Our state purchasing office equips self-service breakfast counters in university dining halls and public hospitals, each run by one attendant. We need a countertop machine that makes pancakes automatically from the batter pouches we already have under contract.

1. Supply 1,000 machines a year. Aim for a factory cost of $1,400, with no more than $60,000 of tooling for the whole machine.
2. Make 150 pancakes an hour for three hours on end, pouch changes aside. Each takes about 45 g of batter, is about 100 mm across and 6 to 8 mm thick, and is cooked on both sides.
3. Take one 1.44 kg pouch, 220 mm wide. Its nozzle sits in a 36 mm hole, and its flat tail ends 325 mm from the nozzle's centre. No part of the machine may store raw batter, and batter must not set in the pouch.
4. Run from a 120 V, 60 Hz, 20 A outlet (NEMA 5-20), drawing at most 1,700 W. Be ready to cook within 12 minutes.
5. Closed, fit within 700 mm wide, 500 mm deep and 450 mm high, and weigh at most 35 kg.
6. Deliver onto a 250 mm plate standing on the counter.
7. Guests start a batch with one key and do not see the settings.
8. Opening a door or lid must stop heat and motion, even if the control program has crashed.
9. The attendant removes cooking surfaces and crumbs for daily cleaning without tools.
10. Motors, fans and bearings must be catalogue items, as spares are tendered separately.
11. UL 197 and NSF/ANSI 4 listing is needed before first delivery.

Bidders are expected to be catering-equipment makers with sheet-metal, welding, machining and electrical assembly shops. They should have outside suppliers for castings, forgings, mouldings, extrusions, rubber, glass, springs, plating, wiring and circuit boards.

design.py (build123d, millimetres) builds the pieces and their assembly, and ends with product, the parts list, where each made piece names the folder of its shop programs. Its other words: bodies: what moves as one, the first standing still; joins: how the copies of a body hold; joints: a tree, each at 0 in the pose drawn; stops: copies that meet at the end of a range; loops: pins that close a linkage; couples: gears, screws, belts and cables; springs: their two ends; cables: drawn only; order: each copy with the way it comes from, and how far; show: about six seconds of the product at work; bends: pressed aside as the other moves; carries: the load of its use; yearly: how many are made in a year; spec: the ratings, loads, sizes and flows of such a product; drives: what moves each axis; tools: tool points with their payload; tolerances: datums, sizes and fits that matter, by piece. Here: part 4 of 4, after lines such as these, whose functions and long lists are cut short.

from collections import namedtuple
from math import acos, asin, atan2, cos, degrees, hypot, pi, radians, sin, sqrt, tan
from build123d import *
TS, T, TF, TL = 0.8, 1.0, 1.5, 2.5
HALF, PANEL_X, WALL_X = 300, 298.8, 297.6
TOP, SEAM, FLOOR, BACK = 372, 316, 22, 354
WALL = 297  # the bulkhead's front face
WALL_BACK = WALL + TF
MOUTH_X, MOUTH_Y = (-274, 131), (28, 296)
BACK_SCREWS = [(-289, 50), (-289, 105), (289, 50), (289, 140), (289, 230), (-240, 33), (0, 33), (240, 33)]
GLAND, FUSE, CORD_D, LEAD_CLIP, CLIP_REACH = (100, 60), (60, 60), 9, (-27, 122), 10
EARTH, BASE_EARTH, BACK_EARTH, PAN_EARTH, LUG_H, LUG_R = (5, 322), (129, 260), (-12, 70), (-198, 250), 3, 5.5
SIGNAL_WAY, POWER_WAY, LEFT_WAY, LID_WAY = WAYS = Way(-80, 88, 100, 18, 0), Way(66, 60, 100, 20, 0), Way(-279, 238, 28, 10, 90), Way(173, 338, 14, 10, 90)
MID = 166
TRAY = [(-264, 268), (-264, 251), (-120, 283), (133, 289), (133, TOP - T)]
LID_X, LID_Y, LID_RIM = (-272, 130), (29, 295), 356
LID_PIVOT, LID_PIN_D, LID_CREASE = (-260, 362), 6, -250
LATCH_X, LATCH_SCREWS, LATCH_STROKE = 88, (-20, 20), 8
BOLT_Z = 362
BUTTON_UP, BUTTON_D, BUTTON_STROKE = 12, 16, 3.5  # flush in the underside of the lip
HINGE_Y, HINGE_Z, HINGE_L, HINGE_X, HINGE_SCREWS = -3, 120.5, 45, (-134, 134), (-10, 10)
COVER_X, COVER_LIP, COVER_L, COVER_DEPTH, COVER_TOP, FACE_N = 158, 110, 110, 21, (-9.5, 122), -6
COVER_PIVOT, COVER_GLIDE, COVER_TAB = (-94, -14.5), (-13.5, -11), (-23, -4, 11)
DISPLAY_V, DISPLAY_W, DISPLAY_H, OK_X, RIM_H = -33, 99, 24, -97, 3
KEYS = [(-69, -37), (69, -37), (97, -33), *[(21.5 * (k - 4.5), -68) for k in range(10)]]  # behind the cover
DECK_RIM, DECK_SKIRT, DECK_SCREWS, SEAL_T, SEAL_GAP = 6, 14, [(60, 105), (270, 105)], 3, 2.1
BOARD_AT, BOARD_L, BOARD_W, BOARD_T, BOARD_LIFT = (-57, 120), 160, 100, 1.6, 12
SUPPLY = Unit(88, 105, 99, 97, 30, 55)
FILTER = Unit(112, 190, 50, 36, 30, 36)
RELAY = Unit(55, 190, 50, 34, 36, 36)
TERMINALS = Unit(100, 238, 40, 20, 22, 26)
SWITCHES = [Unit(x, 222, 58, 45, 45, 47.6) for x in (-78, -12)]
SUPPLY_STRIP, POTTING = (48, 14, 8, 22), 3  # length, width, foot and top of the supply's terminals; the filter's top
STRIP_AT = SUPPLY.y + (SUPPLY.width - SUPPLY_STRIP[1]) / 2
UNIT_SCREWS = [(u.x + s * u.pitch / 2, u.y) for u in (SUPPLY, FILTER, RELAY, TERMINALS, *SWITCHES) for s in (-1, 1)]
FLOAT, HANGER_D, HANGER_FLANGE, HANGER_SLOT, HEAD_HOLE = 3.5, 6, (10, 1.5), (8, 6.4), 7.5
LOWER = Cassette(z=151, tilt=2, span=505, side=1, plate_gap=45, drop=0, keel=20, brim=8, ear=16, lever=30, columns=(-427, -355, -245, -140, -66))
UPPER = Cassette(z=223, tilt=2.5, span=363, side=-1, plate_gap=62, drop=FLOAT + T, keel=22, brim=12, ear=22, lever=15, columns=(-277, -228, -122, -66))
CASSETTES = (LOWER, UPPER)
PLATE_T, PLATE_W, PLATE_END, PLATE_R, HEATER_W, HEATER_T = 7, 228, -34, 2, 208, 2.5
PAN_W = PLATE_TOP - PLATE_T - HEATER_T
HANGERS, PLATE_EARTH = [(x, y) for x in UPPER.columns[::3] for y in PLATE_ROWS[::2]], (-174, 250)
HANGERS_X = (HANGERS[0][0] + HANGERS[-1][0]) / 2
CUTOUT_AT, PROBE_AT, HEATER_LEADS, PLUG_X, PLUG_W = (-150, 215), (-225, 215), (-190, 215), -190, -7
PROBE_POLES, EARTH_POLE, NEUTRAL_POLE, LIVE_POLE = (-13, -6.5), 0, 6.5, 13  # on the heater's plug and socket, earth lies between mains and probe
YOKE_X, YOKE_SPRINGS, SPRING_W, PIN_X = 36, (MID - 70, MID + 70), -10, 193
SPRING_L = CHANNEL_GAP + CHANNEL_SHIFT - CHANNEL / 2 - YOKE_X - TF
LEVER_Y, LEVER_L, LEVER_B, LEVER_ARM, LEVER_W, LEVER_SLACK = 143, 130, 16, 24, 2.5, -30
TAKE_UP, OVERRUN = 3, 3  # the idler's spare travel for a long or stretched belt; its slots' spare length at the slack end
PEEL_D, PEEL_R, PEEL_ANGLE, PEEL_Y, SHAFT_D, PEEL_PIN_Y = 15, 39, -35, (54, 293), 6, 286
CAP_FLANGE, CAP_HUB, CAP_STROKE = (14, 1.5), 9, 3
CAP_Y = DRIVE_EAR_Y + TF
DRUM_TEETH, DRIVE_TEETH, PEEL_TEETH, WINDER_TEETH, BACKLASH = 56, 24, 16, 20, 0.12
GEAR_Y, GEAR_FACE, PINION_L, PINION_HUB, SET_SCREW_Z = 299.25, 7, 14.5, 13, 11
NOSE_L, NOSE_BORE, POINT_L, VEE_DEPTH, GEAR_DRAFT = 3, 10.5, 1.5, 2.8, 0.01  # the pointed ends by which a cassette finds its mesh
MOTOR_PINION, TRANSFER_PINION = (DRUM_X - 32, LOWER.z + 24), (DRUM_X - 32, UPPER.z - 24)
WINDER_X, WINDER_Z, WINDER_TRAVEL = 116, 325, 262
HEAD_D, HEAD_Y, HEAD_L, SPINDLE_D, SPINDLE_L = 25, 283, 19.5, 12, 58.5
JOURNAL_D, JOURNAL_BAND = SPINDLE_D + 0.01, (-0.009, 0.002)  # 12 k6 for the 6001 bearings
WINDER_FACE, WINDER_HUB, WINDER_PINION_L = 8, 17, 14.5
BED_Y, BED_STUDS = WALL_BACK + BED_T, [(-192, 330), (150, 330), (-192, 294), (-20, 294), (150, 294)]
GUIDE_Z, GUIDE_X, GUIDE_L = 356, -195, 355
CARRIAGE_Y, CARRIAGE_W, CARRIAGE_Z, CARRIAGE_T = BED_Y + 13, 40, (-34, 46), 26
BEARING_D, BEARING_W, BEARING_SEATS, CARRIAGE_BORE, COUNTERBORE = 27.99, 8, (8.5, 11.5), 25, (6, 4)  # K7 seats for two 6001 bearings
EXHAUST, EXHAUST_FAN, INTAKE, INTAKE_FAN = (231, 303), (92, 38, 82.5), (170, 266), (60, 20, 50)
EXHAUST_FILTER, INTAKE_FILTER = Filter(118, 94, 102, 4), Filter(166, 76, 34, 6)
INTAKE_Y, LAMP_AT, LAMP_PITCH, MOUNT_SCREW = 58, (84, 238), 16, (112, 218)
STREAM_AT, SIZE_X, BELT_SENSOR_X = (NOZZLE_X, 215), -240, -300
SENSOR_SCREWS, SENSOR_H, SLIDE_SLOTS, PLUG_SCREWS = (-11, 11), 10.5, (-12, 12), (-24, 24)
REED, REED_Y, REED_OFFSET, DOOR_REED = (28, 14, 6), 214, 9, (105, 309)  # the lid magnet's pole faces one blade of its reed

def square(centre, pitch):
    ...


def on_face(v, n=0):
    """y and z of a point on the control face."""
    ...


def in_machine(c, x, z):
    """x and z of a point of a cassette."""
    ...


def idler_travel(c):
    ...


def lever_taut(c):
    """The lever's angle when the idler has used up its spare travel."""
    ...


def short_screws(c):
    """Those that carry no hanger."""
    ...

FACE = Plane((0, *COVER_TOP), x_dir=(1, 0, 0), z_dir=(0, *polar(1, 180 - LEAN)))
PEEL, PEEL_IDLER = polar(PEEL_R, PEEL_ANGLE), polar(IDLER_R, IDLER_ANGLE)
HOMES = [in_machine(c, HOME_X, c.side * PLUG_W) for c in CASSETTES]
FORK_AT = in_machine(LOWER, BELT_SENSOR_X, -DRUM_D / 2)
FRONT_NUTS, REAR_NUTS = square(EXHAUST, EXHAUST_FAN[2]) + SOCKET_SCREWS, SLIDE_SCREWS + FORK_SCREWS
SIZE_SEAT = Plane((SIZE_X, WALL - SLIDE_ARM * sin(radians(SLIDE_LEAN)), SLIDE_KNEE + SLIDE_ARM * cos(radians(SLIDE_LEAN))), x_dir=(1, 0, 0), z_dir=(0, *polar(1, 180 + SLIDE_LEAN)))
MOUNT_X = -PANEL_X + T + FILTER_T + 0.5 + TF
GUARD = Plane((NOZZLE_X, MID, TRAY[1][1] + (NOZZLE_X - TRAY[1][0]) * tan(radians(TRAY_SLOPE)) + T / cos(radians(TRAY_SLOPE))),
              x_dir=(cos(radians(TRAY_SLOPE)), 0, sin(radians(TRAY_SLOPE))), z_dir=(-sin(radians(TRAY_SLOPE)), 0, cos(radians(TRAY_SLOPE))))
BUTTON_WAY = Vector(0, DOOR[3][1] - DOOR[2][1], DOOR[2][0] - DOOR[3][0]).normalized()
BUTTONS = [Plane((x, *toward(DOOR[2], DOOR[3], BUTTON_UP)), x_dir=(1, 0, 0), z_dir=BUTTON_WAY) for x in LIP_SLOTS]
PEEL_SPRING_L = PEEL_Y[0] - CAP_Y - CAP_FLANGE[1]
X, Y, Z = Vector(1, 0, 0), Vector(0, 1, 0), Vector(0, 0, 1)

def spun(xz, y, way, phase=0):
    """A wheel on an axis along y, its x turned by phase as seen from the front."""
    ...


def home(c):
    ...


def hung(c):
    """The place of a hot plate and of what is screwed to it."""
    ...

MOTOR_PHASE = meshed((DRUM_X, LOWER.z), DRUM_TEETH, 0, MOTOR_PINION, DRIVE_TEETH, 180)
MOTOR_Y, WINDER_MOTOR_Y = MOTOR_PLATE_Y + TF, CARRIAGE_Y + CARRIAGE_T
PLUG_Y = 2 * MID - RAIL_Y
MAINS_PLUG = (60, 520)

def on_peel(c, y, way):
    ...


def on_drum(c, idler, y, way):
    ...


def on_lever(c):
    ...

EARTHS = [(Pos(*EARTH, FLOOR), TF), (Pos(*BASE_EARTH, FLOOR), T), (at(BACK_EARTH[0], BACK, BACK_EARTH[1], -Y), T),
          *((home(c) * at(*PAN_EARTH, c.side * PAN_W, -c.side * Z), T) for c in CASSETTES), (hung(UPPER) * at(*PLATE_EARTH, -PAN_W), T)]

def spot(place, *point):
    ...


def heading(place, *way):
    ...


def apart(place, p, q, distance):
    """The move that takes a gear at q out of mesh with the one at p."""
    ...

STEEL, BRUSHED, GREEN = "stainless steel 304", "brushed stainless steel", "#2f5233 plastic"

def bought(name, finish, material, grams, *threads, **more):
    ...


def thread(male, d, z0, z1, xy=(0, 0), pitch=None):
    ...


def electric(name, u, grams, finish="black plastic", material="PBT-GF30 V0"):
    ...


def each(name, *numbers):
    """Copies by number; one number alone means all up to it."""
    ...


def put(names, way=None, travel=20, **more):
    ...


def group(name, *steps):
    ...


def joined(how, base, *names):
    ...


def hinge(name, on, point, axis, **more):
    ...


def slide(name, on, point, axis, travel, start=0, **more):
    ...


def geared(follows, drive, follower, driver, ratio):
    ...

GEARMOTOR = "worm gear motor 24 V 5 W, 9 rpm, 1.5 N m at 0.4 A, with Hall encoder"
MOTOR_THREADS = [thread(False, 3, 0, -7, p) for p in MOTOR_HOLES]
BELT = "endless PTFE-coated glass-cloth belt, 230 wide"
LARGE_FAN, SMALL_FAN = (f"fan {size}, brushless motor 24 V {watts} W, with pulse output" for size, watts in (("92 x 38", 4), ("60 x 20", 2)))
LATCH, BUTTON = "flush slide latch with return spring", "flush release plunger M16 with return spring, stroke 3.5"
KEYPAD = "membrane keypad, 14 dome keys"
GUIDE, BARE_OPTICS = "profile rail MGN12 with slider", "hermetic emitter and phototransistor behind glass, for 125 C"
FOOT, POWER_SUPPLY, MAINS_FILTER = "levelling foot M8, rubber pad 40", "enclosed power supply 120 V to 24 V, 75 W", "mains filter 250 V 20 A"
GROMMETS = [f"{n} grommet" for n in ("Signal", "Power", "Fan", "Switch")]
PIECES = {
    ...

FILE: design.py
    "Pane": bought("toughened glass pane, 4 mm, cut to shape", "clear", "glass", 360),
    "Frame leaf": bought("loose-pin hinge 45, cranked leaf", "stainless steel", STEEL, 24),
    "Door leaf": bought("loose-pin hinge 45, weld-on leaf", "stainless steel", STEEL, 13),
    "Hinge pin": bought("knurled hinge pin 3.5 x 45", "stainless steel", STEEL, 4),
    "Door catch": bought("magnetic catch 15 N", "black plastic", "PA6", 14),
    "Button body": bought(BUTTON, "stainless steel", STEEL, 7, thread(True, BUTTON_D, 0, 9.5, pitch=1)),
    "Button plunger": bought(BUTTON, "stainless steel", STEEL, 6),
    "Button nut": bought("lock nut M16 x 1", "stainless steel", STEEL, 2, thread(False, BUTTON_D, 0, 2.5, pitch=1)),
    "Latch bezel": bought("bezel for flush latch", "stainless steel", STEEL, 14, *(thread(False, 3, -6, -0.5, (0, y)) for y in LATCH_SCREWS)),
    "Latch body": bought(LATCH, "dark grey plastic", "PA6-GF30", 30),
    "Latch slide": bought(LATCH, "stainless steel", "zinc", 35),
    "Lower belt": bought(BELT + ", 1199 long", "#b5a891 plastic", "PTFE", 135, flexible=True),
    "Upper belt": bought(BELT + ", 916 long", "#b5a891 plastic", "PTFE", 103, flexible=True),
    "Lower heater": bought("mica heating element 120 V 950 W", "light grey paint", "mica", 330),
    "Upper heater": bought("mica heating element 120 V 650 W", "light grey paint", "mica", 210),
    "Cut-out": bought("ceramic thermal cut-out 250 C, 16 A, M3 stud", "white plastic", "ceramic", 9, thread(True, 3, 0, -4.5)),
    "Probe": bought("Pt1000 temperature probe (thermostat sensor), M3 stud", "stainless steel", STEEL, 5, thread(True, 3, 0, -4.5)),
    "Heater plug": bought("ceramic plug, 5 pins with leading earth, 16 A", "white plastic", "ceramic", 25),
    "Heater socket": bought("ceramic socket, 5 poles, 16 A", "white plastic", "ceramic", 38),
    "Socket boot": bought("silicone boot for the heater socket, punched for its leads", "black rubber", "silicone", 4.5),
    "Fuse boot": bought("silicone boot for the fuse holder", "black rubber", "silicone", 1.6),
    **{n: bought(GEARMOTOR, "zinc steel", "zinc", 360, *MOTOR_THREADS) for n in ("Belt motor", "Winder motor")},
    **{n: bought(GEARMOTOR, "steel", "steel C45", 7) for n in ("Belt motor shaft", "Winder motor shaft")},
    "Guide rail": bought(GUIDE, "stainless steel", "stainless steel 420", 230),
    "Slider": bought(GUIDE, "stainless steel", "stainless steel 420", 54, *(thread(False, 3, 13, 9, p) for p in square((0, 0), 20))),
    **{n: bought(LARGE_FAN, "black plastic", "PBT-GF30 V0", grams) for n, grams in (("Exhaust fan", 110), ("Exhaust rotor", 55))},
    **{n: bought(SMALL_FAN, "black plastic", "PBT-GF30 V0", grams) for n, grams in (("Intake fan", 35), ("Intake rotor", 15))},
    "Lamp": bought("LED lamp 24 V 1 W, cool white", "clear", "glass", 10),
    **{n: bought(f"photoelectric sensor 24 V, diffuse, {BARE_OPTICS}", "black plastic", "PPS-GF40", 12) for n in ("Stream sensor", "Size sensor")},
    "Belt sensor": bought(f"forked photoelectric sensor 24 V with plug, {BARE_OPTICS}", "white plastic", "PPS-GF40", 10),
    **{n: bought("self-adhesive reed switch 24 V 0.5 A", "white plastic", "PBT-GF30", 4) for n in ("Lid switch", "Door switch", "Home switch")},
    "Door magnet": bought("self-adhesive AlNiCo bar magnet in a case 28 x 14 x 6, poles at its ends", "white plastic", "PBT-GF30", 7),
    "Home magnet": bought("AlNiCo bar magnet in a PPS case 28 x 14 x 6 with screw lugs, poles at its ends", "black plastic", "PPS-GF40", 9),
    "Keypad": bought(KEYPAD, "#55585c plastic", "PET", 18),
    **{n: bought(KEYPAD, "#e3c56d plastic", "PET", 0.2) for n in ("OK key", "Key")},
    "Display": bought("LCD module 16 x 2, 122 x 44, 5 V, I2C, green backlight", "#3f9a45 plastic", "glass", 65),
    "Power supply": electric(POWER_SUPPLY, SUPPLY, 235, "aluminium", "aluminium 5052-H32"),
    "Supply terminals": bought(POWER_SUPPLY, "black plastic", "PBT-GF30 V0", 15),
    "Mains filter": electric(MAINS_FILTER, FILTER, 82, "zinc steel", "steel DC01"),
    "Filter terminals": bought(MAINS_FILTER, "black plastic", "PBT-GF30 V0", 8),
    "Safety relay": electric("two-pole power relay 250 V 25 A, coil 24 V", RELAY, 90),
    "Terminal block": electric("mains terminal block, 3 poles, 250 V 25 A", TERMINALS, 30),
    "Solid-state relay": electric("solid-state relay 240 V 25 A on its heat sink", SWITCHES[0], 170, "black anodised aluminium", "aluminium 6063-T6"),
    **{n: bought(f"oval grommet {w.length} x {w.height}", "black rubber", "silicone", grams) for n, w, grams in zip(GROMMETS, WAYS, (5, 5, 1.2, 0.7))},
    "Cord gland": bought("cable gland M16 for a 9 mm cord", "black plastic", "PA6", 8, thread(True, 16, 0, -8, pitch=1.5)),
    "Gland nut": bought("lock nut M16 x 1.5", "black plastic", "PA6", 2, thread(False, 16, 0, 5, pitch=1.5)),
    "Fuse holder": bought("panel fuse holder 30 A with 20 A fuse", "black plastic", "bakelite", 10, thread(True, 12, 0, -10, pitch=1)),
    "Fuse nut": bought("lock nut M12 x 1", "black plastic", "PA6", 1, thread(False, 12, 0, 3, pitch=1)),
    "Earth lug": bought("earth ring terminals M4, nickel-plated steel, for 340 C", "nickel", "steel DC01", 3),
    "Earth washer": bought("toothed lock washer DIN 6798 A 4.3", "stainless steel", STEEL, 0.14),
    "Mains plug": bought("moulded mains plug NEMA 5-20P, 125 V 20 A", "black plastic", "PVC", 35),
}

LOWER_SCREWS = each("Plate screw", len(short_screws(LOWER)))
UPPER_SCREWS = each("Plate screw", len(LOWER_SCREWS) + len(short_screws(UPPER)))[len(LOWER_SCREWS):]
BODIES = {
    "frame": ["Bulkhead-1"],
    "door": ["Door-1", "Door cap-1", "Door strike-1", "Pane-1", "Pane gasket-1", "Door liner-1", *each("Door gusset", 2), *each("Door leaf", 2), *each("Weld boss", 7),
             *each("Liner screw", 7), *each("Nut keeper", 4), *each("Keeper nut", 8), *each("Keeper washer", 8), *each("Keeper screw", 8),
             *each("Pane buffer", 7), *each("Button body", 2), *each("Button nut", 2), "Door magnet-1"],
    "left button": ["Button plunger-1"],
    "right button": ["Button plunger-2"],
    "lid": ["Lid-1", "Lid rib-1", "Lid wedge-1", "Latch bezel-1", "Latch body-1", "Lid magnet-1", *each("Latch screw", 2)],
    "latch": ["Latch slide-1"],
    "keypad cover": ["Keypad cover-1", *each("Cover glide", 2)],
    "carriage": ["Carriage-1", "Slider-1", "Winder motor-1", *each("Carriage screw", 4), *each("Winder screw", 4), *each("Outer ring", 2)],
    "winder": ["Spindle-1", "Winder pinion-1", "Circlip-1", "Winder motor shaft-1", *each("Winder rod", 2), *each("Inner ring", 2), "Set screw-4", "Rod pin-1", "Pinion pin-1"],
    "upper plate": ["Upper plate-1", "Upper heater-1", "Heater clamp-1", "Cut-out-2", "Probe-2", *UPPER_SCREWS, *each("Plate hanger", 4), *each("Hanger screw", 4),
                    *(f"Earth {n}-6" for n in ("stud", "lug", "washer", "nut"))],
    "motor pinion": ["Drive pinion-1", "Belt motor shaft-1", "Set screw-3"],
    "transfer pinion": ["Transfer pinion-1", "Pinion bush-3"],
    "exhaust fan": ["Exhaust rotor-1"],
    "intake fan": ["Intake rotor-1"],
    "exhaust filter": ["Exhaust filter-1", "Exhaust pad-1"],
    "intake filter": ["Intake filter-1", "Intake pad-1"],
}

# The chamber tray's seams are continuous TIG welds, ground smooth, so that it holds a spill and wipes clean; other housing welds are tacks from inside.
# Stiffeners, heat shield, door spring, lever posts, wiper bar, ramp, the lid's rib and wedge, filter guide, fan mount and strike are spot welded.
# Set screws, shoulder screws, and the screws and nuts of rods, drives and fans go in with thread locker; the hand nuts are dry.
STIFFENER_COPIES = [f"{n} stiffener-1" for n in ("Left", "Middle", "Right")]
JOINS = [
    *joined("weld", "Bulkhead-1", "Chamber tray-1", "Top shell-1", *STIFFENER_COPIES, *each("Weld nut", 3, 4)),
    *joined("weld", "Crumb tray-1", "Wiper bar-1", "Belt ramp-1"),
    *joined("weld", "Heat shield-1", "Tray front-1", "Bulkhead-1"),
    *joined("weld", "Top shell-1", "Door spring-1"),
    *joined("weld", "Tray front-1", "Chamber tray-1", "Top shell-1"),
    *joined("weld", "Back panel-1", "Exhaust hood-1", "Filter guide-1"),
    *joined("weld", "Left panel-1", "Fan mount-1"),
    *joined("weld", "Base-1", "Control panel-1", *each("Weld nut", 2)),
    *joined("weld", "Splash guard-1", "Guard tube-1", "Guard pin-1"),
    *joined("weld", "Lid-1", "Lid rib-1", "Lid wedge-1"),
    *joined("weld", "Door cap-1", "Door strike-1"),
    *joined("weld", "Door-1", "Door cap-1", *each("Door gusset", 2), *each("Door leaf", 2), *each("Weld boss", 7)),
    *joined("press", "Bulkhead-1", "Earth stud-1", "Bond nut-1", *each("Back nut", 6, 7, 8), *each("Floor nut", 4), *each("Motor post", 4), *each("Bed stud", 5), *each("Bulkhead nut", 12)),
    *joined("press", "Heater clamp-1", "Earth stud-6"),
    *joined("press", "Winder bed-1", *each("End stop", 2)),
    *joined("press", "Fan mount-1", "Mount nut-1", *each("Fan stud", 4), *each("Lamp stud", 2)),
    *joined("press", "Sensor slide-1", *each("Slide nut", 2)),
    *joined("snap", "Bulkhead-1", *(f"{n}-1" for n in GROMMETS)),
    *joined("press", "Chamber tray-1", *each("Lid stop", 2)),
    *joined("press", "Tray front-1", "Stay post-1", *each("Catch nut", 2)),
    *joined("press", "Left panel-1", *each("Back nut", 2)),
    *joined("press", "Right panel-1", *each("Back nut", 3, 4, 5)),
    *joined("press", "Back panel-1", "Earth stud-3", "Clip stud-1", *each("Cover nut", 5)),
    *joined("press", "Door liner-1", *each("Keeper nut", 8)),
    *joined("press", "Base-1", "Earth stud-2", *each("Deck nut", 4), *each("Base nut", 4), *each("Pivot nut", 2), *each("Board post", 6)),
    *joined("press", "Control panel-1", *each("Hinge nut", 4), *each("Display post", 4)),
    *joined("snap", "Keypad cover-1", *each("Cover glide", 2)),
    *joined("press", "Spindle-1", "Rod pin-1", "Pinion pin-1", *each("Inner ring", 2)),
    *joined("press", "Carriage-1", *each("Outer ring", 2)),
    *[[f"Hinge pin-{k}", f"Frame leaf-{k}", "press"] for k in (1, 2)],
    *[[f"Socket boot-{k}", f"Heater socket-{k}", "press"] for k in (1, 2)],
    ["Fuse boot-1", "Fuse holder-1", "press"], ["Pinion bush-3", "Transfer pinion-1", "press"],
    *joined("glue", "Bulkhead-1", *each("Home switch", 2)),
    *[[f"{n} pad-1", f"{n} filter-1", "press"] for n in ("Exhaust", "Intake")],
    *joined("glue", "Control panel-1", "Keypad-1", *each("Bumper", 2)),
    *joined("glue", "Deck-1", *each("Deck seal", 2)), ["Door switch-1", "Tray front-1", "glue"], ["Door magnet-1", "Door cap-1", "glue"],
    ["Lid switch-1", "Chamber tray-1", "glue"], ["Lid magnet-1", "Lid-1", "glue"], ["Fan seal-1", "Filter guide-1", "glue"], ["Wiper-1", "Wiper bar-1", "clamp"],
    ["Splash guard-1", "Chamber tray-1", "rests"], ["Crumb tray-1", "Deck-1", "rests"],
]

WINDER_RATIO = pi * WINDER_TEETH / 360
PRESSED = {"left button": BUTTON_STROKE, "right button": BUTTON_STROKE}
JOINTS = [
    # Shut, two hooks lock it and the magnetic catch draws it home; open, it rests on the counter
    hinge("door", "frame", (0, HINGE_Y, HINGE_Z), X, range=[0, 122], after=PRESSED, holds_by="hand"),
    *(slide(name, "door", button.origin, BUTTON_WAY, BUTTON_STROKE, holds_by=[f"Button body-{k}", f"Button plunger-{k}"]) for k, (name, button) in enumerate(zip(PRESSED, BUTTONS), 1)),
    # Shut, the latch holds it; open, it leans past centre on the top shell
    hinge("lid", "frame", (LID_PIVOT[0], MID, LID_PIVOT[1]), -Y, range=[0, 108], after={"latch": LATCH_STROKE}, holds_by="hand"),
    # The latch's own spring pushes its bolt home
    slide("latch", "lid", (LATCH_X, MID, BOLT_Z), -X, LATCH_STROKE, holds_by=["Latch body-1", "Latch slide-1"]),
    hinge("keypad cover", "frame", (0, *on_face(*COVER_PIVOT)), X, range=[0, 122], holds_by=["Friction washer-1", "Keypad cover-1"]),
    # The controller finds home by running back to the right stop at low current, and counts from there.
    slide("carriage", "frame", (WINDER_X, BED_Y + 6, GUIDE_Z), -X, WINDER_TRAVEL),
    hinge("winder", "carriage", (WINDER_X, CARRIAGE_Y + CARRIAGE_T / 2, WINDER_Z), -Y, range=[0, int(WINDER_TRAVEL / WINDER_RATIO)]),
    slide("upper plate", "frame", spot(home(UPPER), HANGERS_X, MID, -PAN_W), heading(home(UPPER), 0, 0, 1), FLOAT, holds_by="load"),
    hinge("motor pinion", "frame", (MOTOR_PINION[0], MOTOR_Y, MOTOR_PINION[1]), Y),
    hinge("transfer pinion", "frame", (TRANSFER_PINION[0], GEAR_Y + NOSE_L + PINION_L / 2, TRANSFER_PINION[1]), Y),
    hinge("exhaust fan", "frame", (EXHAUST[0], WALL_BACK + 10, EXHAUST[1]), Y),
    hinge("intake fan", "frame", (MOUNT_X + 10, *INTAKE), X),
    slide("exhaust filter", "frame", (EXHAUST[0], BACK - 5, EXHAUST[1]), X, EXHAUST_FILTER.length, comes_out=True),
    slide("intake filter", "frame", (5 - PANEL_X, *INTAKE), -Y, INTAKE_FILTER.length, comes_out=True, after={"door": 110}),
]
STOPS = [
    {"joint": "door", "at": 0, "between": ["Door strike-1", "Door catch-1"]},
    {"joint": "lid", "at": 0, "between": ["Lid-1", "Lid stop-1"]},
    {"joint": "exhaust filter", "at": 0, "between": ["Exhaust filter-1", "Top shell-1"]},
    {"joint": "intake filter", "at": 0, "between": ["Intake filter-1", "Fan mount-1"]},
    {"joint": "keypad cover", "at": 0, "between": ["Keypad cover-1", "Bumper-1"]},
    *({"joint": "upper plate", "at": at_, "between": [copy, "Upper pan-1"]} for at_, copy in ((0, "Plate hanger-1"), (FLOAT, "Heater clamp-1"))),
    *({"joint": "carriage", "at": at_, "between": ["Slider-1", stop]} for at_, stop in zip((0, WINDER_TRAVEL), each("End stop", 2))),
]
COUPLES = [
    geared("carriage", "winder", "Rack-1", "Winder pinion-1", WINDER_RATIO),
    geared("motor pinion", "lower drum", "Drive pinion-1", "Geared flange-1", -DRUM_TEETH / DRIVE_TEETH),
    geared("transfer pinion", "motor pinion", "Transfer pinion-1", "Drive pinion-1", -1),
    geared("upper drum", "transfer pinion", "Geared flange-2", "Transfer pinion-1", -DRIVE_TEETH / DRUM_TEETH),
]
LOOPS, SPRINGS, CASSETTE_STEPS = [], [], []

for k, (c, name) in enumerate(zip(CASSETTES, ("Lower", "Upper")), 1):
    low, place, s = name.lower(), home(c), c.side
    own = lambda piece: f"{piece}-{k}"
    pair = lambda piece: each(piece, 2 * k - 1, 2 * k)
    front_rail, rear_rail, pan = (f"{name} {n}-1" for n in ("front rail", "rear rail", "pan"))
    flanges, clips, tubes = each("Flange", 3 * k - 2, 3 * k - 1, 3 * k), each("E-clip", *range(4 * k - 3, 4 * k + 1)), [own("Drum tube"), own("Idler tube")]
    bushes = each("Drum bush", *range(4 * k - 3, 4 * k + 1))  # the geared flange's comes last
    earth = lambda piece: f"Earth {piece}-{k + 3}"
    along, hot, out = heading(place, 1, 0, 0), heading(place, 0, 0, s), heading(on_peel(c, 0, Y), 1, 0, 0)
    back, cold, idler_gear = [-v for v in along], [-v for v in hot], f"Idler pinion-{k}"
    BODIES |= {
        f"{low} drum": [tubes[0], flanges[0], own("Geared flange"), own("Drum pin"), bushes[0], bushes[3]],
        f"{low} idler": [tubes[1], *flanges[1:], *bushes[1:3]],
        f"{low} yoke": [own("Yoke"), own("Idler axle"), *pair("Spring guide"), *clips[2:]],
        f"{low} lever": [own("Lever"), own("Lever pin"), own("Lever nut")],
        f"{low} peel gear": [idler_gear, own("Pinion bush")],
        f"{low} peel cap": [own("Peel cap")],
        f"{low} peel roller": [own(n) for n in ("Peel shaft", "Peel sleeve", "Peel pin", "Peel pinion", "Set screw")],
    }
    JOINS += [
        *joined("weld", front_rail, pan, *pair("Channel")), *joined("weld", rear_rail, pan, *pair("Channel")), *joined("weld", pan, *pair("Lever post")),
        *joined("press", tubes[0], flanges[0], own("Geared flange")), *joined("press", tubes[1], *flanges[1:]), [own("Drum pin"), own("Geared flange"), "press"],
        *[[bush, seat, "press"] for bush, seat in zip(bushes, [*flanges, own("Geared flange")])], [own("Pinion bush"), idler_gear, "press"],
        *joined("press", own("Yoke"), *pair("Spring guide")), *joined("press", pan, earth("stud"), *pair("Cover post")), *joined("press", rear_rail, *pair("Plug nut"), *pair("Magnet nut")),
        [own("Peel pin"), own("Peel shaft"), "press"], [own("Peel bush"), rear_rail, "press"],
    ]
    JOINTS += [
        hinge(f"{low} drum", "frame", spot(place, 0, MID, 0), Y),
        slide(f"{low} yoke", "frame", spot(place, -c.span, MID, 0), along, round(idler_travel(c), 1), -TAKE_UP),
        hinge(f"{low} idler", f"{low} yoke", spot(place, -c.span, MID, 0), Y),
        hinge(f"{low} lever", "frame", spot(on_lever(c), 0, 0, 0), heading(place, 0, 0, -1), range=[round(c.lever - lever_taut(c), 1), c.lever - LEVER_SLACK], after={"door": 110}),
        hinge(f"{low} peel gear", "frame", spot(place, PEEL_IDLER[0], GEAR_Y + NOSE_L, PEEL_IDLER[1]), Y),
        slide(f"{low} peel cap", "frame", spot(place, PEEL[0], CAP_Y, PEEL[1]), Y, CAP_STROKE, after={"door": 110}),
        hinge(f"{low} peel roller", "frame", spot(place, PEEL[0], MID, PEEL[1]), Y),
    ]
    LOOPS += [{"between": [f"{low} yoke", f"{low} lever"], "type": "slot", "at": spot(on_lever(c), 0, LEVER_ARM, -s * 2.6), "axis": hot, "along": list(Y)}]
    COUPLES += [
        {"follows": f"{low} idler", "drive": f"{low} drum", "between": tubes[::-1], "belt": f"{name} belt-1"},
        geared(f"{low} peel gear", f"{low} drum", idler_gear, own("Geared flange"), -DRUM_TEETH / PEEL_TEETH),
        geared(f"{low} peel roller", f"{low} peel gear", own("Peel pinion"), idler_gear, -1),
    ]
    SPRINGS += [{"copy": spring, "from": [f"{low} yoke", spot(place, YOKE_X + TF - c.span, y, s * SPRING_W)], "to": ["frame", spot(place, YOKE_X + TF + SPRING_L - c.span, y, s * SPRING_W)]}
                for spring, y in zip(pair("Tension spring"), YOKE_SPRINGS)]
    SPRINGS += [{"copy": own("Peel spring"), "from": [f"{low} peel roller", spot(on_peel(c, PEEL_Y[0], Y), 0, 0, 0)], "to": [f"{low} peel cap", spot(on_peel(c, PEEL_Y[0], -Y), 0, 0, PEEL_SPRING_L)]}]
    plate_steps = [put(f"{name} heater-1", hot), put(f"{name} plate-1", hot), put(UPPER_SCREWS if c is UPPER else LOWER_SCREWS, cold, 50), put([own("Cut-out"), own("Probe")], cold, 50)]
    if c is UPPER:
        CASSETTE_STEPS += [group("upper plate", put("Heater clamp-1"), put("Earth stud-6", hot), *plate_steps, *(put(f"Earth {n}-6", cold) for n in ("lug", "washer", "nut")))]
        plate_steps = [put("@upper plate", hot, 30), put(each("Plate hanger", 4), cold, 50), put(each("Hanger screw", 4), cold, 50)]
    CASSETTE_STEPS += [
        group(f"{low} pan", put(pan), put([earth("stud"), *pair("Cover post")], hot, 40), put(pair("Lever post"), cold, 40)),
        group(f"{low} yoke", put(own("Yoke")), put(pair("Spring guide"), back, 45), put(pair("Tension spring"), along, 70)),
        group(f"{low} peel gear", put(idler_gear), put(own("Pinion bush"), Y)),
        group(f"{low} gear", put(own("Geared flange")), put(own("Drum pin"), heading(on_drum(c, 0, 0, Y), 1, 0, 0))),
        group(f"{low} drum", put(tubes[0]), put(flanges[0], -Y), put(f"@{low} gear", Y), put(bushes[0], -Y), put(bushes[3], Y)),
        group(f"{low} idler", put(tubes[1]), put(flanges[1], -Y), put(flanges[2], Y), put(bushes[1], -Y), put(bushes[2], Y)),
        group(f"{low} cassette", put(rear_rail), put(pair("Plug nut") + pair("Magnet nut") + pair("Channel"), -Y), put(front_rail, -Y), put(f"@{low} pan", hot, 30),
              put(own("Peel bush"), -Y), *plate_steps,
              put(f"@{low} yoke", back, 230), put(own("Lever"), heading(on_lever(c), 0, -1, 0), 170), put([own("Lever pivot"), own("Lever pin"), own("Yoke screw")], cold, 40),
              put(own("Lever nut"), path=[heading(place, 0, 0, 5 * s), heading(place, c.span - 130, 0, 0)]),
              put(earth("lug"), cold, 50), put(earth("washer"), cold, 50), put(earth("nut"), cold, 50), put(own("Heater plug"), Y), put(pair("Plug screw"), Y), put(own("Home magnet"), Y), put(pair("Magnet screw"), Y),
              put(own("Terminal cover"), cold, 50), put(pair("Terminal screw"), cold),
              put(f"@{low} peel gear", -Y), put(own("Gear screw"), -Y, 25), put(own("Gear nut"), Y),
              put(f"@{low} drum", path=[apart(place, PEEL_IDLER, (0, 0), 3), heading(place, 8, 0, 90)]), put(own("Drive axle"), -Y, 290),
              put(f"@{low} idler", back, 70), put(own("Idler axle"), -Y, 270), put(clips, back),
              put(f"{name} belt-1", in_place="threaded"),  # slid on from the front with the lever parked and before the peel roller
              put(own("Peel cap"), Y), put(own("Peel spring"), Y), put([own("Peel pinion"), own("Peel sleeve")], apart(place, PEEL_IDLER, PEEL, 1), 40),
              put(own("Peel shaft"), -Y, 280), put([own("Peel pin"), own("Set screw")], out)),
        put(f"@{low} cassette", -Y, 330), put(pair("Hand nut"), -Y, 30),
    ]

OUTWARD = list(FACE.z_dir)
INWARD = list(-FACE.z_dir)
ORDER = [
    group("chamber", put("Chamber tray-1"), put(each("Lid stop", 2), X), put("Tray front-1", -Y), put("Stay post-1", Z, 30), put(each("Catch nut", 2), Y),
          put("Heat shield-1", -Z)),
    group("top", put("Top shell-1"), put("Door spring-1", Y)),
    put("Bulkhead-1"), put(STIFFENER_COPIES, Y, 30), put(each("Floor nut", 4) + each("Weld nut", 3, 4), Z), put(each("Back nut", 6, 7, 8), -Y),
    put(each("Motor post", 4) + each("Bed stud", 5) + each("Bulkhead nut", len(FRONT_NUTS)), -Y, 30), put(each("Bulkhead nut", 12)[len(FRONT_NUTS):] + ["Bond nut-1"], Y),
    put("Earth stud-1", -Z), put("@chamber", -Y), put("@top", Z, 70), put("Bond screw-1", -Y),
    put([f"{n}-1" for n in GROMMETS], -Y), put("Lid switch-1", path=[[65, 0, 0], [0, 0, -80], [0, -260, 0]]),
    put("Belt stay-1", -Z), put("Stay screw-1", -Z), put("Door catch-1", -Y, 60), put(each("Catch screw", 2), -Y, 60), put("Door switch-1", path=[[0, -3, 0], [0, 0, -30], [0, -60, 0]]),
    group("size sensor", put("Sensor slide-1"), put(each("Slide nut", 2), -SIZE_SEAT.z_dir), put("Size sensor-1", SIZE_SEAT.z_dir), put(each("Sensor screw", 2), SIZE_SEAT.z_dir)),
    put("Stream sensor-1", Y), put("@size sensor", -Y, 40), put(each("Stream screw", 2) + each("Slide screw", 2), -Y, 40), put(each("Stream nut", 2), Y),
    put(each("Rod collar", 4), -Y), put(each("Support rod", 4), -Y, 50), put(each("Rod washer", 4), Y), put(each("Rod nut", 4), Y),
    put(each("Heater socket", 2), Y), put(each("Socket screw", 4), Y), put(each("Socket boot", 2) + each("Home switch", 2), Y), put("Earth lug-1", Z), put("Earth washer-1", Z), put("Earth nut-1", Z),
    put(["Exhaust fan-1", "Exhaust rotor-1"], Y, 60), put(each("Fan screw", 4), Y, 60),
    group("transfer pinion", put("Transfer pinion-1"), put("Pinion bush-3", -Y)),
    group("belt drive", put("Motor plate-1"), put("@transfer pinion", -Y), put("Gear screw-3", -Y, 25), put("Gear nut-3", Y), put(["Belt motor-1", "Belt motor shaft-1"], Y),
          put(each("Motor screw", 4), -Y), put("Drive pinion-1", -Y), put("Set screw-3", heading(spun(MOTOR_PINION, 0, Y, MOTOR_PHASE), 1, 0, 0))),
    put("@belt drive", Y, 60), put(each("Post screw", 4), Y, 40),
    # The front bearing is pressed onto the spindle by its inner ring, with the head on a slotted anvil, then into the carriage by a split collar on its outer ring.
    # The rear one is pressed by a flat sleeve on both rings, with the carriage in its nest and the anvil run up to the spindle's head and locked.
    group("spindle", put("Spindle-1"), put(each("Winder rod", 2), -Y), put("Winder pinion-1", Y, 45), put(["Rod pin-1", "Pinion pin-1"], -Z, 30),
          put(["Outer ring-1", "Inner ring-1"], Y, 30)),
    group("winder", put("Carriage-1"), put("@spindle", -Y, 40), put(["Outer ring-2", "Inner ring-2"], Y), put("Circlip-1", Y),
          put(["Winder motor-1", "Winder motor shaft-1"], Y), put(each("Winder screw", 4), -Y, 30), put("Set screw-4", -Z, 40)),
    group("winder unit", put("Winder bed-1"), put(each("End stop", 2), Y), put(["Guide rail-1", "Slider-1"], Y), put(each("Guide screw", 7), Y),
          put("@winder", Y, 280), put(each("Carriage screw", 4), Y, 40), put("Rack-1", -Z, 40), put(each("Rack screw", 5), Y)),
    put("@winder unit", Y, 320), put(each("Bed nut", 5), Y, 40),
    group("fan mount", put("Fan mount-1"), put(each("Fan stud", 4) + each("Lamp stud", 2), -X, 30), put("Mount nut-1", X)),
    group("left side", put("Left panel-1"), put(each("Back nut", 2), -Y), put("@fan mount", X), put("Mount screw-1", -X), put(["Intake fan-1", "Intake rotor-1"], X, 30),
          put("Lamp-1", X), put(each("Fan nut", 4) + each("Lamp nut", 2), X, 30)),
    group("right side", put("Right panel-1"), put(each("Back nut", 3, 4, 5), -Y)),
    put("@left side", -Z, 320), put("@right side", -Z, 320), put(each("Floor screw", 4), -Z),
    *(group(f"foot {k}", put([f"Foot-{k}", f"Foot pad-{k}"]), put(f"Foot nut-{k}", Z, 30)) for k in (1, 2, 3, 4)), put("@foot 3", -Z, 30), put("@foot 4", -Z, 30),
    group("control panel", put("Control panel-1"), put(each("Hinge nut", 4), -Z), put(each("Display post", 4), OUTWARD)),
    group("keypad cover", put("Keypad cover-1"), put("Cover glide-1", -X), put("Cover glide-2", X)),
    group("control box", put("Base-1"), put(["Earth stud-2", *each("Board post", 6)], -Z), put(each("Base nut", 4), -Y),
          put(["Pivot nut-1", *each("Deck nut", 2)], X), put(["Pivot nut-2", *each("Deck nut", 3, 4)], -X),
          put(each("Weld nut", 2), Z), put("@control panel", OUTWARD, 30), put("Display-1", INWARD), put(each("Display screw", 4), INWARD),
          put(["Keypad-1", "OK key-1", *each("Key", len(KEYS))], OUTWARD), put(each("Bumper", 2), OUTWARD),
          put(["Controller-1", "Safety relay-1", "Terminal block-1", *each("Solid-state relay", 2)], Z, 100),
          put(["Power supply-1", "Supply terminals-1"], Z, 100), put(["Mains filter-1", "Filter terminals-1"], Z, 100),
          *(put(f"Earth {n}-2", Z, 100) for n in ("lug", "washer", "nut")),
          put(each("Board screw", 6), Z, 90), put(each("Supply screw", 2) + each("Unit screw", len(UNIT_SCREWS) - 2), -Z), put("@foot 1", -Z, 30), put("@foot 2", -Z, 30),
          *(put(f"{n} washer-{k}", way) for n in ("Wave", "Friction") for k, way in ((1, -X), (2, X))),
          put("@keypad cover", OUTWARD, 40), put("Pivot screw-1", -X), put("Pivot screw-2", X),
          put(each("Frame leaf", 2), Z), put(each("Hinge screw", 4), Z)),
    put("@control box", -Y, 40), put(each("Base screw", 4), Y, 40),
    group("splash guard", put("Splash guard-1"), put("Guard tube-1", -Z), put("Guard pin-1", GUARD.z_dir)), put("@splash guard", Z, 160),
    group("lid", put("Lid-1"), put(["Lid rib-1", "Lid wedge-1"], -Z), put("Latch bezel-1", Z), put(["Latch body-1", "Latch slide-1"], -Z), put(each("Latch screw", 2), -Z), put("Lid magnet-1", -X)),
    put("@lid", turn={"at": [LID_X[1], MID, LID_RIM], "axis": list(Y), "angle": 2.7}, path=[[-6, 0, 0.3], [0, 0, 120]]), put("Lid pin-1", Y, 290),
    put("Lid clip-1", path=[[0, 0, -80], [0, -60, 0]]), put("Lid clip-2", path=[[0, 0, -12], [0, 70, 0]]),
    group("back", put("Back panel-1"), put(each("Cover nut", 5), -Y), put(["Earth stud-3", "Clip stud-1"], Y), put("Filter guide-1", -Y), put("Exhaust hood-1", Y), put("Fan seal-1", -Y),
          put(["Cord gland-1", "Fuse holder-1"], Y, 40), put(["Gland nut-1", "Fuse nut-1", "Earth lug-3", "Lead clip-1"], -Y, 40), put("Earth washer-3", -Y), put(["Earth nut-3", "Clip nut-1", "Fuse boot-1"], -Y)),
    put("@back", Y, 50), put(each("Back screw", len(BACK_SCREWS)), Y),
    # The control box is still open from above: all leads are drawn through the grommets and connected now.
    group("deck", put("Deck-1"), put("Deck seal-1", -Y), put("Deck seal-2", Y)), put("@deck", path=[[0, 0, DECK_SKIRT], [330, 0, 0]]),
    put(each("Deck screw", 2), -X), put(each("Deck screw", 3, 4), X), put("Belt sensor-1", -Y, 40), put(each("Fork screw", 2), -Y, 40),
    put("Rear cover-1", Y, 90), put(each("Cover screw", 5), Y, 30),
    group("crumb tray", put("Crumb tray-1"), put(["Wiper bar-1", "Belt ramp-1"], Z), put("Wiper-1", Z)), put("@crumb tray", X, 460),
    *CASSETTE_STEPS,
    group("exhaust filter", put("Exhaust filter-1"), put("Exhaust pad-1", -Y)), put("@exhaust filter", X, 130),
    group("intake filter", put("Intake filter-1"), put("Intake pad-1", X)), put("@intake filter", -Y, 260),
    group("liner", put("Door liner-1"), put(each("Keeper nut", 8), -Y), put(each("Nut keeper", 4), Y), put(each("Keeper washer", 8), Y), put(each("Keeper screw", 8), Y)),
    group("door", put("Door-1"), *(put([f"Button body-{k}", f"Button plunger-{k}"], -BUTTON_WAY) for k in (1, 2)), put(each("Button nut", 2), BUTTON_WAY), put("Door cap-1", Z), put("Door gusset-1", -X), put("Door gusset-2", X), put(each("Weld boss", 7) + ["Door strike-1"], Y, 30), put(each("Door leaf", 2), -Z),
          put("Door magnet-1", Y), put(each("Pane buffer", 7), Y), put("Pane-1", Y, 40), put("Pane gasket-1", Y, 40), put("@liner", Y, 40), put(each("Liner screw", 7), Y)),
    put("@door", turn={"at": [0, HINGE_Y, HINGE_Z], "axis": list(X), "angle": 90}, path=[[0, 0, 12], [0, -60, 0]]), put("Hinge pin-1", -X, 50), put("Hinge pin-2", X, 50), put("Mains plug-1", Z),
]


# ---------------------------------------------------------------- wiring

def lead(d, colour, points, moving=(), sheath="rubber"):
    """A cable along straight runs, its corners rounded to 3.3 diameters."""
    points, through = [Vector(p) for p in points], []
    mark = lambda p, way: through.append(["frame", [round(v, 2) for v in p], [round(v, 3) for v in way]])
    mark(points[0], (points[1] - points[0]).normalized())
    for a, p, b in zip(points, points[1:], points[2:]):
        u, v = (p - a).normalized(), (b - p).normalized()
        reach = 3.3 * d * tan(radians(u.get_angle(v)) / 2)
        mark(p - u * reach, u)
        mark(p + v * reach, v)
    mark(points[-1], (points[-1] - points[-2]).normalized())
    return {"d": d, "finish": f"{colour} {sheath}", "through": through + list(moving)}


def cores(count, cable):
    """The cable as single cores, side by side."""
    found = []
    for k, colour in enumerate(("red", "blue", "yellow")[:count]):
        shift = Vector(1, 1, 1) * 1.3 * (k - (count - 1) / 2)
        through = [[body, [round(v, 2) for v in Vector(p) + shift], way] for body, p, way in cable["through"]]
        for end in (through[0], through[-1]):
            end[1] = [round(v, 2) for v in Vector(end[1]) - Vector(end[2]) * shift.dot(Vector(end[2]))]
        found.append({"d": 1.2, "finish": cable["finish"].replace("grey", colour), "through": through})
    return found


def arch(p, q, z):
    return [p, (*tuple(p)[:2], z), (*tuple(q)[:2], z), q]


def terminal(u, dx, dy):
    return u.x + dx, u.y + dy, FLOOR + T + u.height


def on_supply(k):
    """Its five terminals from the left: plus, minus, earth, neutral, live."""
    return SUPPLY.x + 9.5 * (k - 2), STRIP_AT, FLOOR + T + SUPPLY_STRIP[3]


def on_lug(k, dx, dy):
    place, t = EARTHS[k]
    return spot(place, dx * LUG_R, dy * LUG_R, t + LUG_H)


def pole(c, dx):
    x, z = in_machine(c, PLUG_X + dx, c.side * PLUG_W)
    return [(x, 330 if c is LOWER else 334, z), (x, WALL_BACK + 19.5, z)]


LOOM = ("intake fan", "lamp", "size sensor", "stream sensor", "winder motor", "belt sensor", "probes", "guards", "exhaust fan", "belt motor")
SOCKETS = {**{n: (9 * k - 59, 32) for k, n in enumerate(LOOM)}, "relays": (44, 32), "supply": (70, -12), "display": (35, -40), "keypad": (-30, -40)}


def on_board(name, dx=0, dy=0):
    return BOARD_AT[0] + SOCKETS[name][0] + dx, BOARD_AT[1] + SOCKETS[name][1] + dy, FLOOR + BOARD_LIFT + BOARD_T


def signal(name, d, y, *points, moving=(), dx=0):
    """From the controller through the signal grommet to the depth y in the rear bay, and on."""
    x, start, z = on_board(name, dx)[0], on_board(name, dx), SIGNAL_WAY.z
    return lead(d, "grey", [start, (x, start[1], z), (x, y, z), *points], moving)


def to_guard(dx, y, dz, *points):
    """Up the rear bay and forward through the switch grommet."""
    x, z = LID_WAY.x, LID_WAY.z + dz
    return signal("guards", 3, y, (x - 30, y, 120), (x - 30, y, 200), (x, y, 280), (x, y, z), (x, 280, z), *points, dx=dx)


def to_home(k, dx):
    """Through the top of the signal grommet, over the other leads, to a cassette's reed switch."""
    (x, y, z), (u, w) = on_board("guards", dx), HOMES[k]
    return lead(1.2, "grey", [(x, y, z), (x, y, 93), (x, 316, 93), (u + dx, 316, 125), (u + dx, 316, w), (u + dx, WALL_BACK + REED[2], w)])


def to_socket(colour, start, height, x, c, dx):
    z = POWER_WAY.z
    return lead(3, colour, [start, (*start[:2], height), (x, 262, height), (x, 282, z), (x, pole(c, dx)[0][1], z), *pole(c, dx)])


def from_plug(dx):
    return [(PLUG_X + dx, y, PLUG_W) for y in (PLUG_Y, PLUG_Y - 12)]


def in_cassette(c, d, colour, *points, on_plate=(-1,)):
    """on_plate: the ends that lie on the hot plate, and float with the upper one."""
    places = [home(c)] * len(points)
    for end in on_plate:
        places[end] = hung(c)
    cable = lead(d, colour, [spot(place, x, y, c.side * w) for place, (x, y, w) in zip(places, points)], sheath="PTFE")
    for end in on_plate:
        cable["through"][end][0] = "upper plate" if c is UPPER else "frame"
    return cable


WINDER_LEAD = (WINDER_X, WINDER_MOTOR_Y + 6, WINDER_Z - 107)
BELT_LEAD = (MOTOR_PINION[0] - 14, MOTOR_Y + 16, MOTOR_PINION[1] - 102)
DOOR_LEAD = (DOOR_REED[0] + REED[0] / 2, MOUTH_Y[0] - TF - REED[2] / 2, DOOR_REED[1])
SIZE_LEAD, STUD_TIP, CLIP_Y = SIZE_SEAT.offset(TF).origin, PAN_W + HEATER_T - 13, BACK - T - 3.7
# 120 V, 14.2 A: cord, terminal block, 20 A fuse, filter; then the 24 V supply, and the two-pole safety relay, which feeds each heater
#   through its solid-state relay, its socket and its 250 C cut-out (7.9 and 5.4 A). Earth goes to studs on the bulkhead, the base, the back panel,
#   both heater pans and the floating plate, and to the cases of filter and supply.
# 24 V, 3.2 A from the supply: low-side transistors for both solid-state relays and the lamp;
#   the stream, size and belt sensors (3-core); and, through the reed switches of lid, door and both cassettes in series, the coil of the controller's guard relay.
# 24 V through the guard relay's contact: the safety relay's coil, both fans (3-core, with their pulses, on low-side transistors), and two DRV8871 bridges (gearmotors, 1.2 A at stall, 6-core leads with the encoders).
#   The winder's bridge is limited to 0.43 A, or 1.6 N m, which guards rods and bearings against a blocked pouch; the belts' to 0.67 A, or 6 N m at the drum.
# 5 V, 0.5 A from the controller's converter: processor, encoders, probes, display and keypad.
# Stop: opening lid or door, or drawing out a cassette, drops the guard relay without the processor, and with it both motors, both fans, both heaters and the cassettes' sockets.
#   The power key has its own line to the processor's reset, which drops that relay too. The worm gears hold without brakes.
# No two plugs on the controller are alike, but for the fans', which may change places.
CABLES = [
    lead(CORD_D, "black", [(*MAINS_PLUG, 12), (MAINS_PLUG[0], 480, 12), (GLAND[0], 410, GLAND[1]), (GLAND[0], 285, GLAND[1]), (GLAND[0], 264, 38), (GLAND[0], TERMINALS.y + 10, 38)]),
    lead(3, "black", [terminal(TERMINALS, -13, 0), (87, 238, 60), (63, 275, 60), (63, BACK - 33, 60)]),
    lead(3, "black", [(57, BACK - 33, 60), (57, 280, 60), (70, 245, 76), (FILTER.x - 16, 202, 76), terminal(FILTER, -16, 12)]),
    lead(3, "white", arch(terminal(TERMINALS, 13, 0), terminal(FILTER, 0, 12), 68)),
    lead(3, "green", [terminal(TERMINALS, 0, -5), (100, 233, 68), (22, 266, 68), (22, 286, 60), (22, EARTH[1], 60), (EARTH[0] + LUG_R, EARTH[1], 42), on_lug(0, 1, 0)]),
    lead(3, "green", arch(terminal(TERMINALS, 0, 5), on_lug(1, -1, 0), 58)),
    lead(3, "green", arch(on_lug(1, 0, -1), terminal(FILTER, 16, 12), 66)),
    lead(3, "green", arch(on_lug(1, 1, 0), on_supply(2), 84)),
    lead(3, "green", [on_lug(0, -1, 0), (EARTH[0] - LUG_R, EARTH[1], 50), (BACK_EARTH[0], 335, BACK_EARTH[1] - LUG_R), on_lug(2, 0, -1)]),
    *(lead(3, colour, arch(terminal(FILTER, -18, dy), terminal(RELAY, 18, dy), 72)) for colour, dy in (("black", -10), ("white", 0))),
    *(lead(3, colour, arch(terminal(FILTER, dx, -12), on_supply(k), 68)) for colour, dx, k in (("white", -8, 3), ("black", 0, 4))),
    *(lead(3, "black", arch(terminal(RELAY, -18, dy), terminal(u, -12, 17), z)) for u, dy, z in zip(SWITCHES, (-2, 4), (80, 83))),
    *(to_socket("black", terminal(u, 12, 17), z, x, c, LIVE_POLE) for u, z, x, c in zip(SWITCHES, (80, 80), (29, 35), CASSETTES)),
    *(to_socket("white", terminal(RELAY, dx, 12), 72, x, c, NEUTRAL_POLE) for dx, x, c in zip((-8, -2), (42, 48), CASSETTES)),
    *(lead(3, "green", [on_lug(0, 0, s), (EARTH[0], EARTH[1] + s * LUG_R, 90), *pole(c, EARTH_POLE)]) for s, c in zip((-1, 1), CASSETTES)),
    *(lead(2, colour, arch(on_supply(k), on_board("supply", dy=dy), z)) for colour, k, dy, z in (("red", 0, 2, 62), ("black", 1, -2, 66))),
    lead(3, "grey", arch(on_board("relays", dy=5), terminal(RELAY, -18, -12), 72)),
    *(lead(3, "grey", arch(on_board("relays", dy=dy), terminal(u, 0, -17), z)) for dy, z, u in zip((-5, 0), (84, 80), SWITCHES)),
    lead(3, "grey", [on_board("display"), (*on_board("display")[:2], 62), (-27, *on_face(DISPLAY_V, FACE_N - 45)), (-27, *on_face(DISPLAY_V, FACE_N - 11.6))]),
    lead(1, "grey", [on_board("keypad"), (*on_board("keypad")[:2], 52), (-90, *on_face(-80, FACE_N - 20)), (-90, *on_face(-80, FACE_N))]),
    *cores(3, signal("intake fan", 3, 324, (LEFT_WAY.x, 324, 130), (LEFT_WAY.x, 324, LEFT_WAY.z + 7), (LEFT_WAY.x, INTAKE[0] + INTAKE_FAN[0] / 2, LEFT_WAY.z + 7))),
    *cores(2, signal("lamp", 3, 316, (LEFT_WAY.x, 316, 136), (LEFT_WAY.x, 316, LEFT_WAY.z - 7), (LEFT_WAY.x, LAMP_AT[0] + 10, LEFT_WAY.z - 7))),
    signal("size sensor", 3, 320, (SIZE_X, 320, SIZE_LEAD.Z), SIZE_LEAD),
    signal("stream sensor", 3, 327, (STREAM_AT[0], 327, STREAM_AT[1]), (STREAM_AT[0], WALL_BACK + SENSOR_H, STREAM_AT[1])),
    signal("winder motor", 5, CLIP_Y, (LEAD_CLIP[0], CLIP_Y, SIGNAL_WAY.z), (LEAD_CLIP[0], CLIP_Y, LEAD_CLIP[1] + 12),
           moving=[["carriage", [*WINDER_LEAD[:2], WINDER_LEAD[2] - 6], [0, 0, 1]], ["carriage", list(WINDER_LEAD), [0, 0, 1]]]),
    signal("belt sensor", 3, 314, (FORK_AT[0], 314, FORK_AT[1]), (FORK_AT[0], WALL, FORK_AT[1])),
    *(signal("probes", 1.2, pole(c, x)[0][1], *pole(c, x), dx=dx + s * 0.8) for dx, c in zip((1.6, -1.6), CASSETTES) for s, x in zip((-1, 1), PROBE_POLES)),
    *cores(2, to_guard(-1.6, 327, 2, (TRAY[-1][0] + 3, 250, BOLT_Z), (TRAY[-1][0] + 3, REED_Y + REED[0] / 2, BOLT_Z))),
    *cores(2, to_guard(1.6, 323, -2, (196, 240, LID_WAY.z), (196, DOOR_LEAD[1], DOOR_LEAD[2]), DOOR_LEAD)),
    to_home(0, 4), to_home(1, 5.5),
    lead(1.2, "grey", [(105, y, HOMES[k][1]) for k, y in ((0, WALL_BACK + REED[2]), (0, 316), (1, 316), (1, WALL_BACK + REED[2]))]),
    *cores(3, signal("exhaust fan", 3, 318, (163, 318, 112), (163, 318, 215), (205, 312, 236), (205, 312, EXHAUST[1] - EXHAUST_FAN[0] / 2))),
    signal("belt motor", 5, 318, (40, 322, 88), (150, BELT_LEAD[1], BELT_LEAD[2]), BELT_LEAD),
    in_cassette(UPPER, 2, "green", *arch(*((x, y - LUG_R, PAN_W - T - LUG_H) for x, y in (PAN_EARTH, PLATE_EARTH)), 1)),
]
for c in CASSETTES:
    CABLES += [
        in_cassette(c, 2, "black", *from_plug(LIVE_POLE), (CUTOUT_AT[0], CUTOUT_AT[1] + 4, PLUG_W), (CUTOUT_AT[0], CUTOUT_AT[1] + 4, STUD_TIP)),
        in_cassette(c, 2, "black", *arch((CUTOUT_AT[0], CUTOUT_AT[1] - 4, STUD_TIP), (HEATER_LEADS[0] + 3, HEATER_LEADS[1] - 3, PAN_W - 9), -4), on_plate=(0, -1)),
        in_cassette(c, 2, "white", *from_plug(NEUTRAL_POLE), (PLUG_X + 2, HEATER_LEADS[1] + 4, PLUG_W), (PLUG_X + 2, HEATER_LEADS[1] + 4, PAN_W - 9)),
        in_cassette(c, 2, "green", *from_plug(EARTH_POLE), (PLUG_X - 3, PAN_EARTH[1], PLUG_W), (PLUG_X - 3, PAN_EARTH[1], PAN_W - T - LUG_H), on_plate=()),
        *(in_cassette(c, 1.2, colour, *from_plug(x), *((PROBE_AT[0] + dx, PROBE_AT[1], w) for w in (PLUG_W, STUD_TIP)))
          for colour, x, dx in zip(("red", "blue"), PROBE_POLES, (-1, 1))),
    ]

product = {
    "name": "Automatic pancake machine",
    "yearly": 1000,
    "pieces": PIECES,
    "bodies": BODIES,
    "joins": JOINS,
    "joints": JOINTS,
    "stops": STOPS,
    "loops": LOOPS,
    "couples": COUPLES,
    "springs": SPRINGS,
    "bends": [["Door spring-1", plunger] for plunger in each("Button plunger", 2)] + [["Door spring-1", "Door cap-1"]],
    "cables": CABLES,
    "order": ORDER,
    "tolerances": {"Spindle": {"features": [{"at": [0, JOURNAL_D / 2, HEAD_L + WINDER_PINION_L + BEARING_W / 2], "size": list(JOURNAL_BAND), "ra": 0.8}]}},
    "drives": [
        {"joint": "lower drum", "by": ["Belt motor-1", "Belt motor shaft-1"], "rated": 3.2, "peak": 6, "speed": 23, "brake": False},
        {"joint": "winder", "by": ["Winder motor-1", "Winder motor shaft-1"], "rated": 1.5, "peak": 1.6, "speed": 54, "brake": False},
        {"joint": "exhaust fan", "by": ["Exhaust fan-1", "Exhaust rotor-1"], "rated": 0.005, "peak": 0.01, "speed": 16000},
        {"joint": "intake fan", "by": ["Intake fan-1", "Intake rotor-1"], "rated": 0.002, "peak": 0.004, "speed": 24000},
    ],
    "tools": [{"on": "Winder rod-1", "at": [WINDER_X, MID, WINDER_Z], "payload_kg": 1.44}],
    "carries": [{"on": ["Chamber tray-1"], "newtons": 14}],
    "show": [
        {"light": True, "seconds": 0.3},
        {"move": {"latch": LATCH_STROKE, **PRESSED}, "seconds": 0.3},
        {"move": {"lid": 95, "door": 120}, "seconds": 1.2},
        {"move": {"winder": 900, "lower drum": 540, "upper plate": FLOAT, "exhaust fan": 1800, "intake fan": 1800}, "seconds": 3, "steady": True},
        {"move": {"winder": 0, "lid": 0, "door": 0, "lower drum": 720, "upper plate": 0}, "seconds": 1.3},
        {"move": {"latch": 0, **dict.fromkeys(PRESSED, 0)}, "seconds": 0.2},
    ],
    "spec": {"grams": 27100, "volts": 120, "watts": 1700, "hot": {"Lower heater-1": 220, "Upper heater-1": 220}},
}
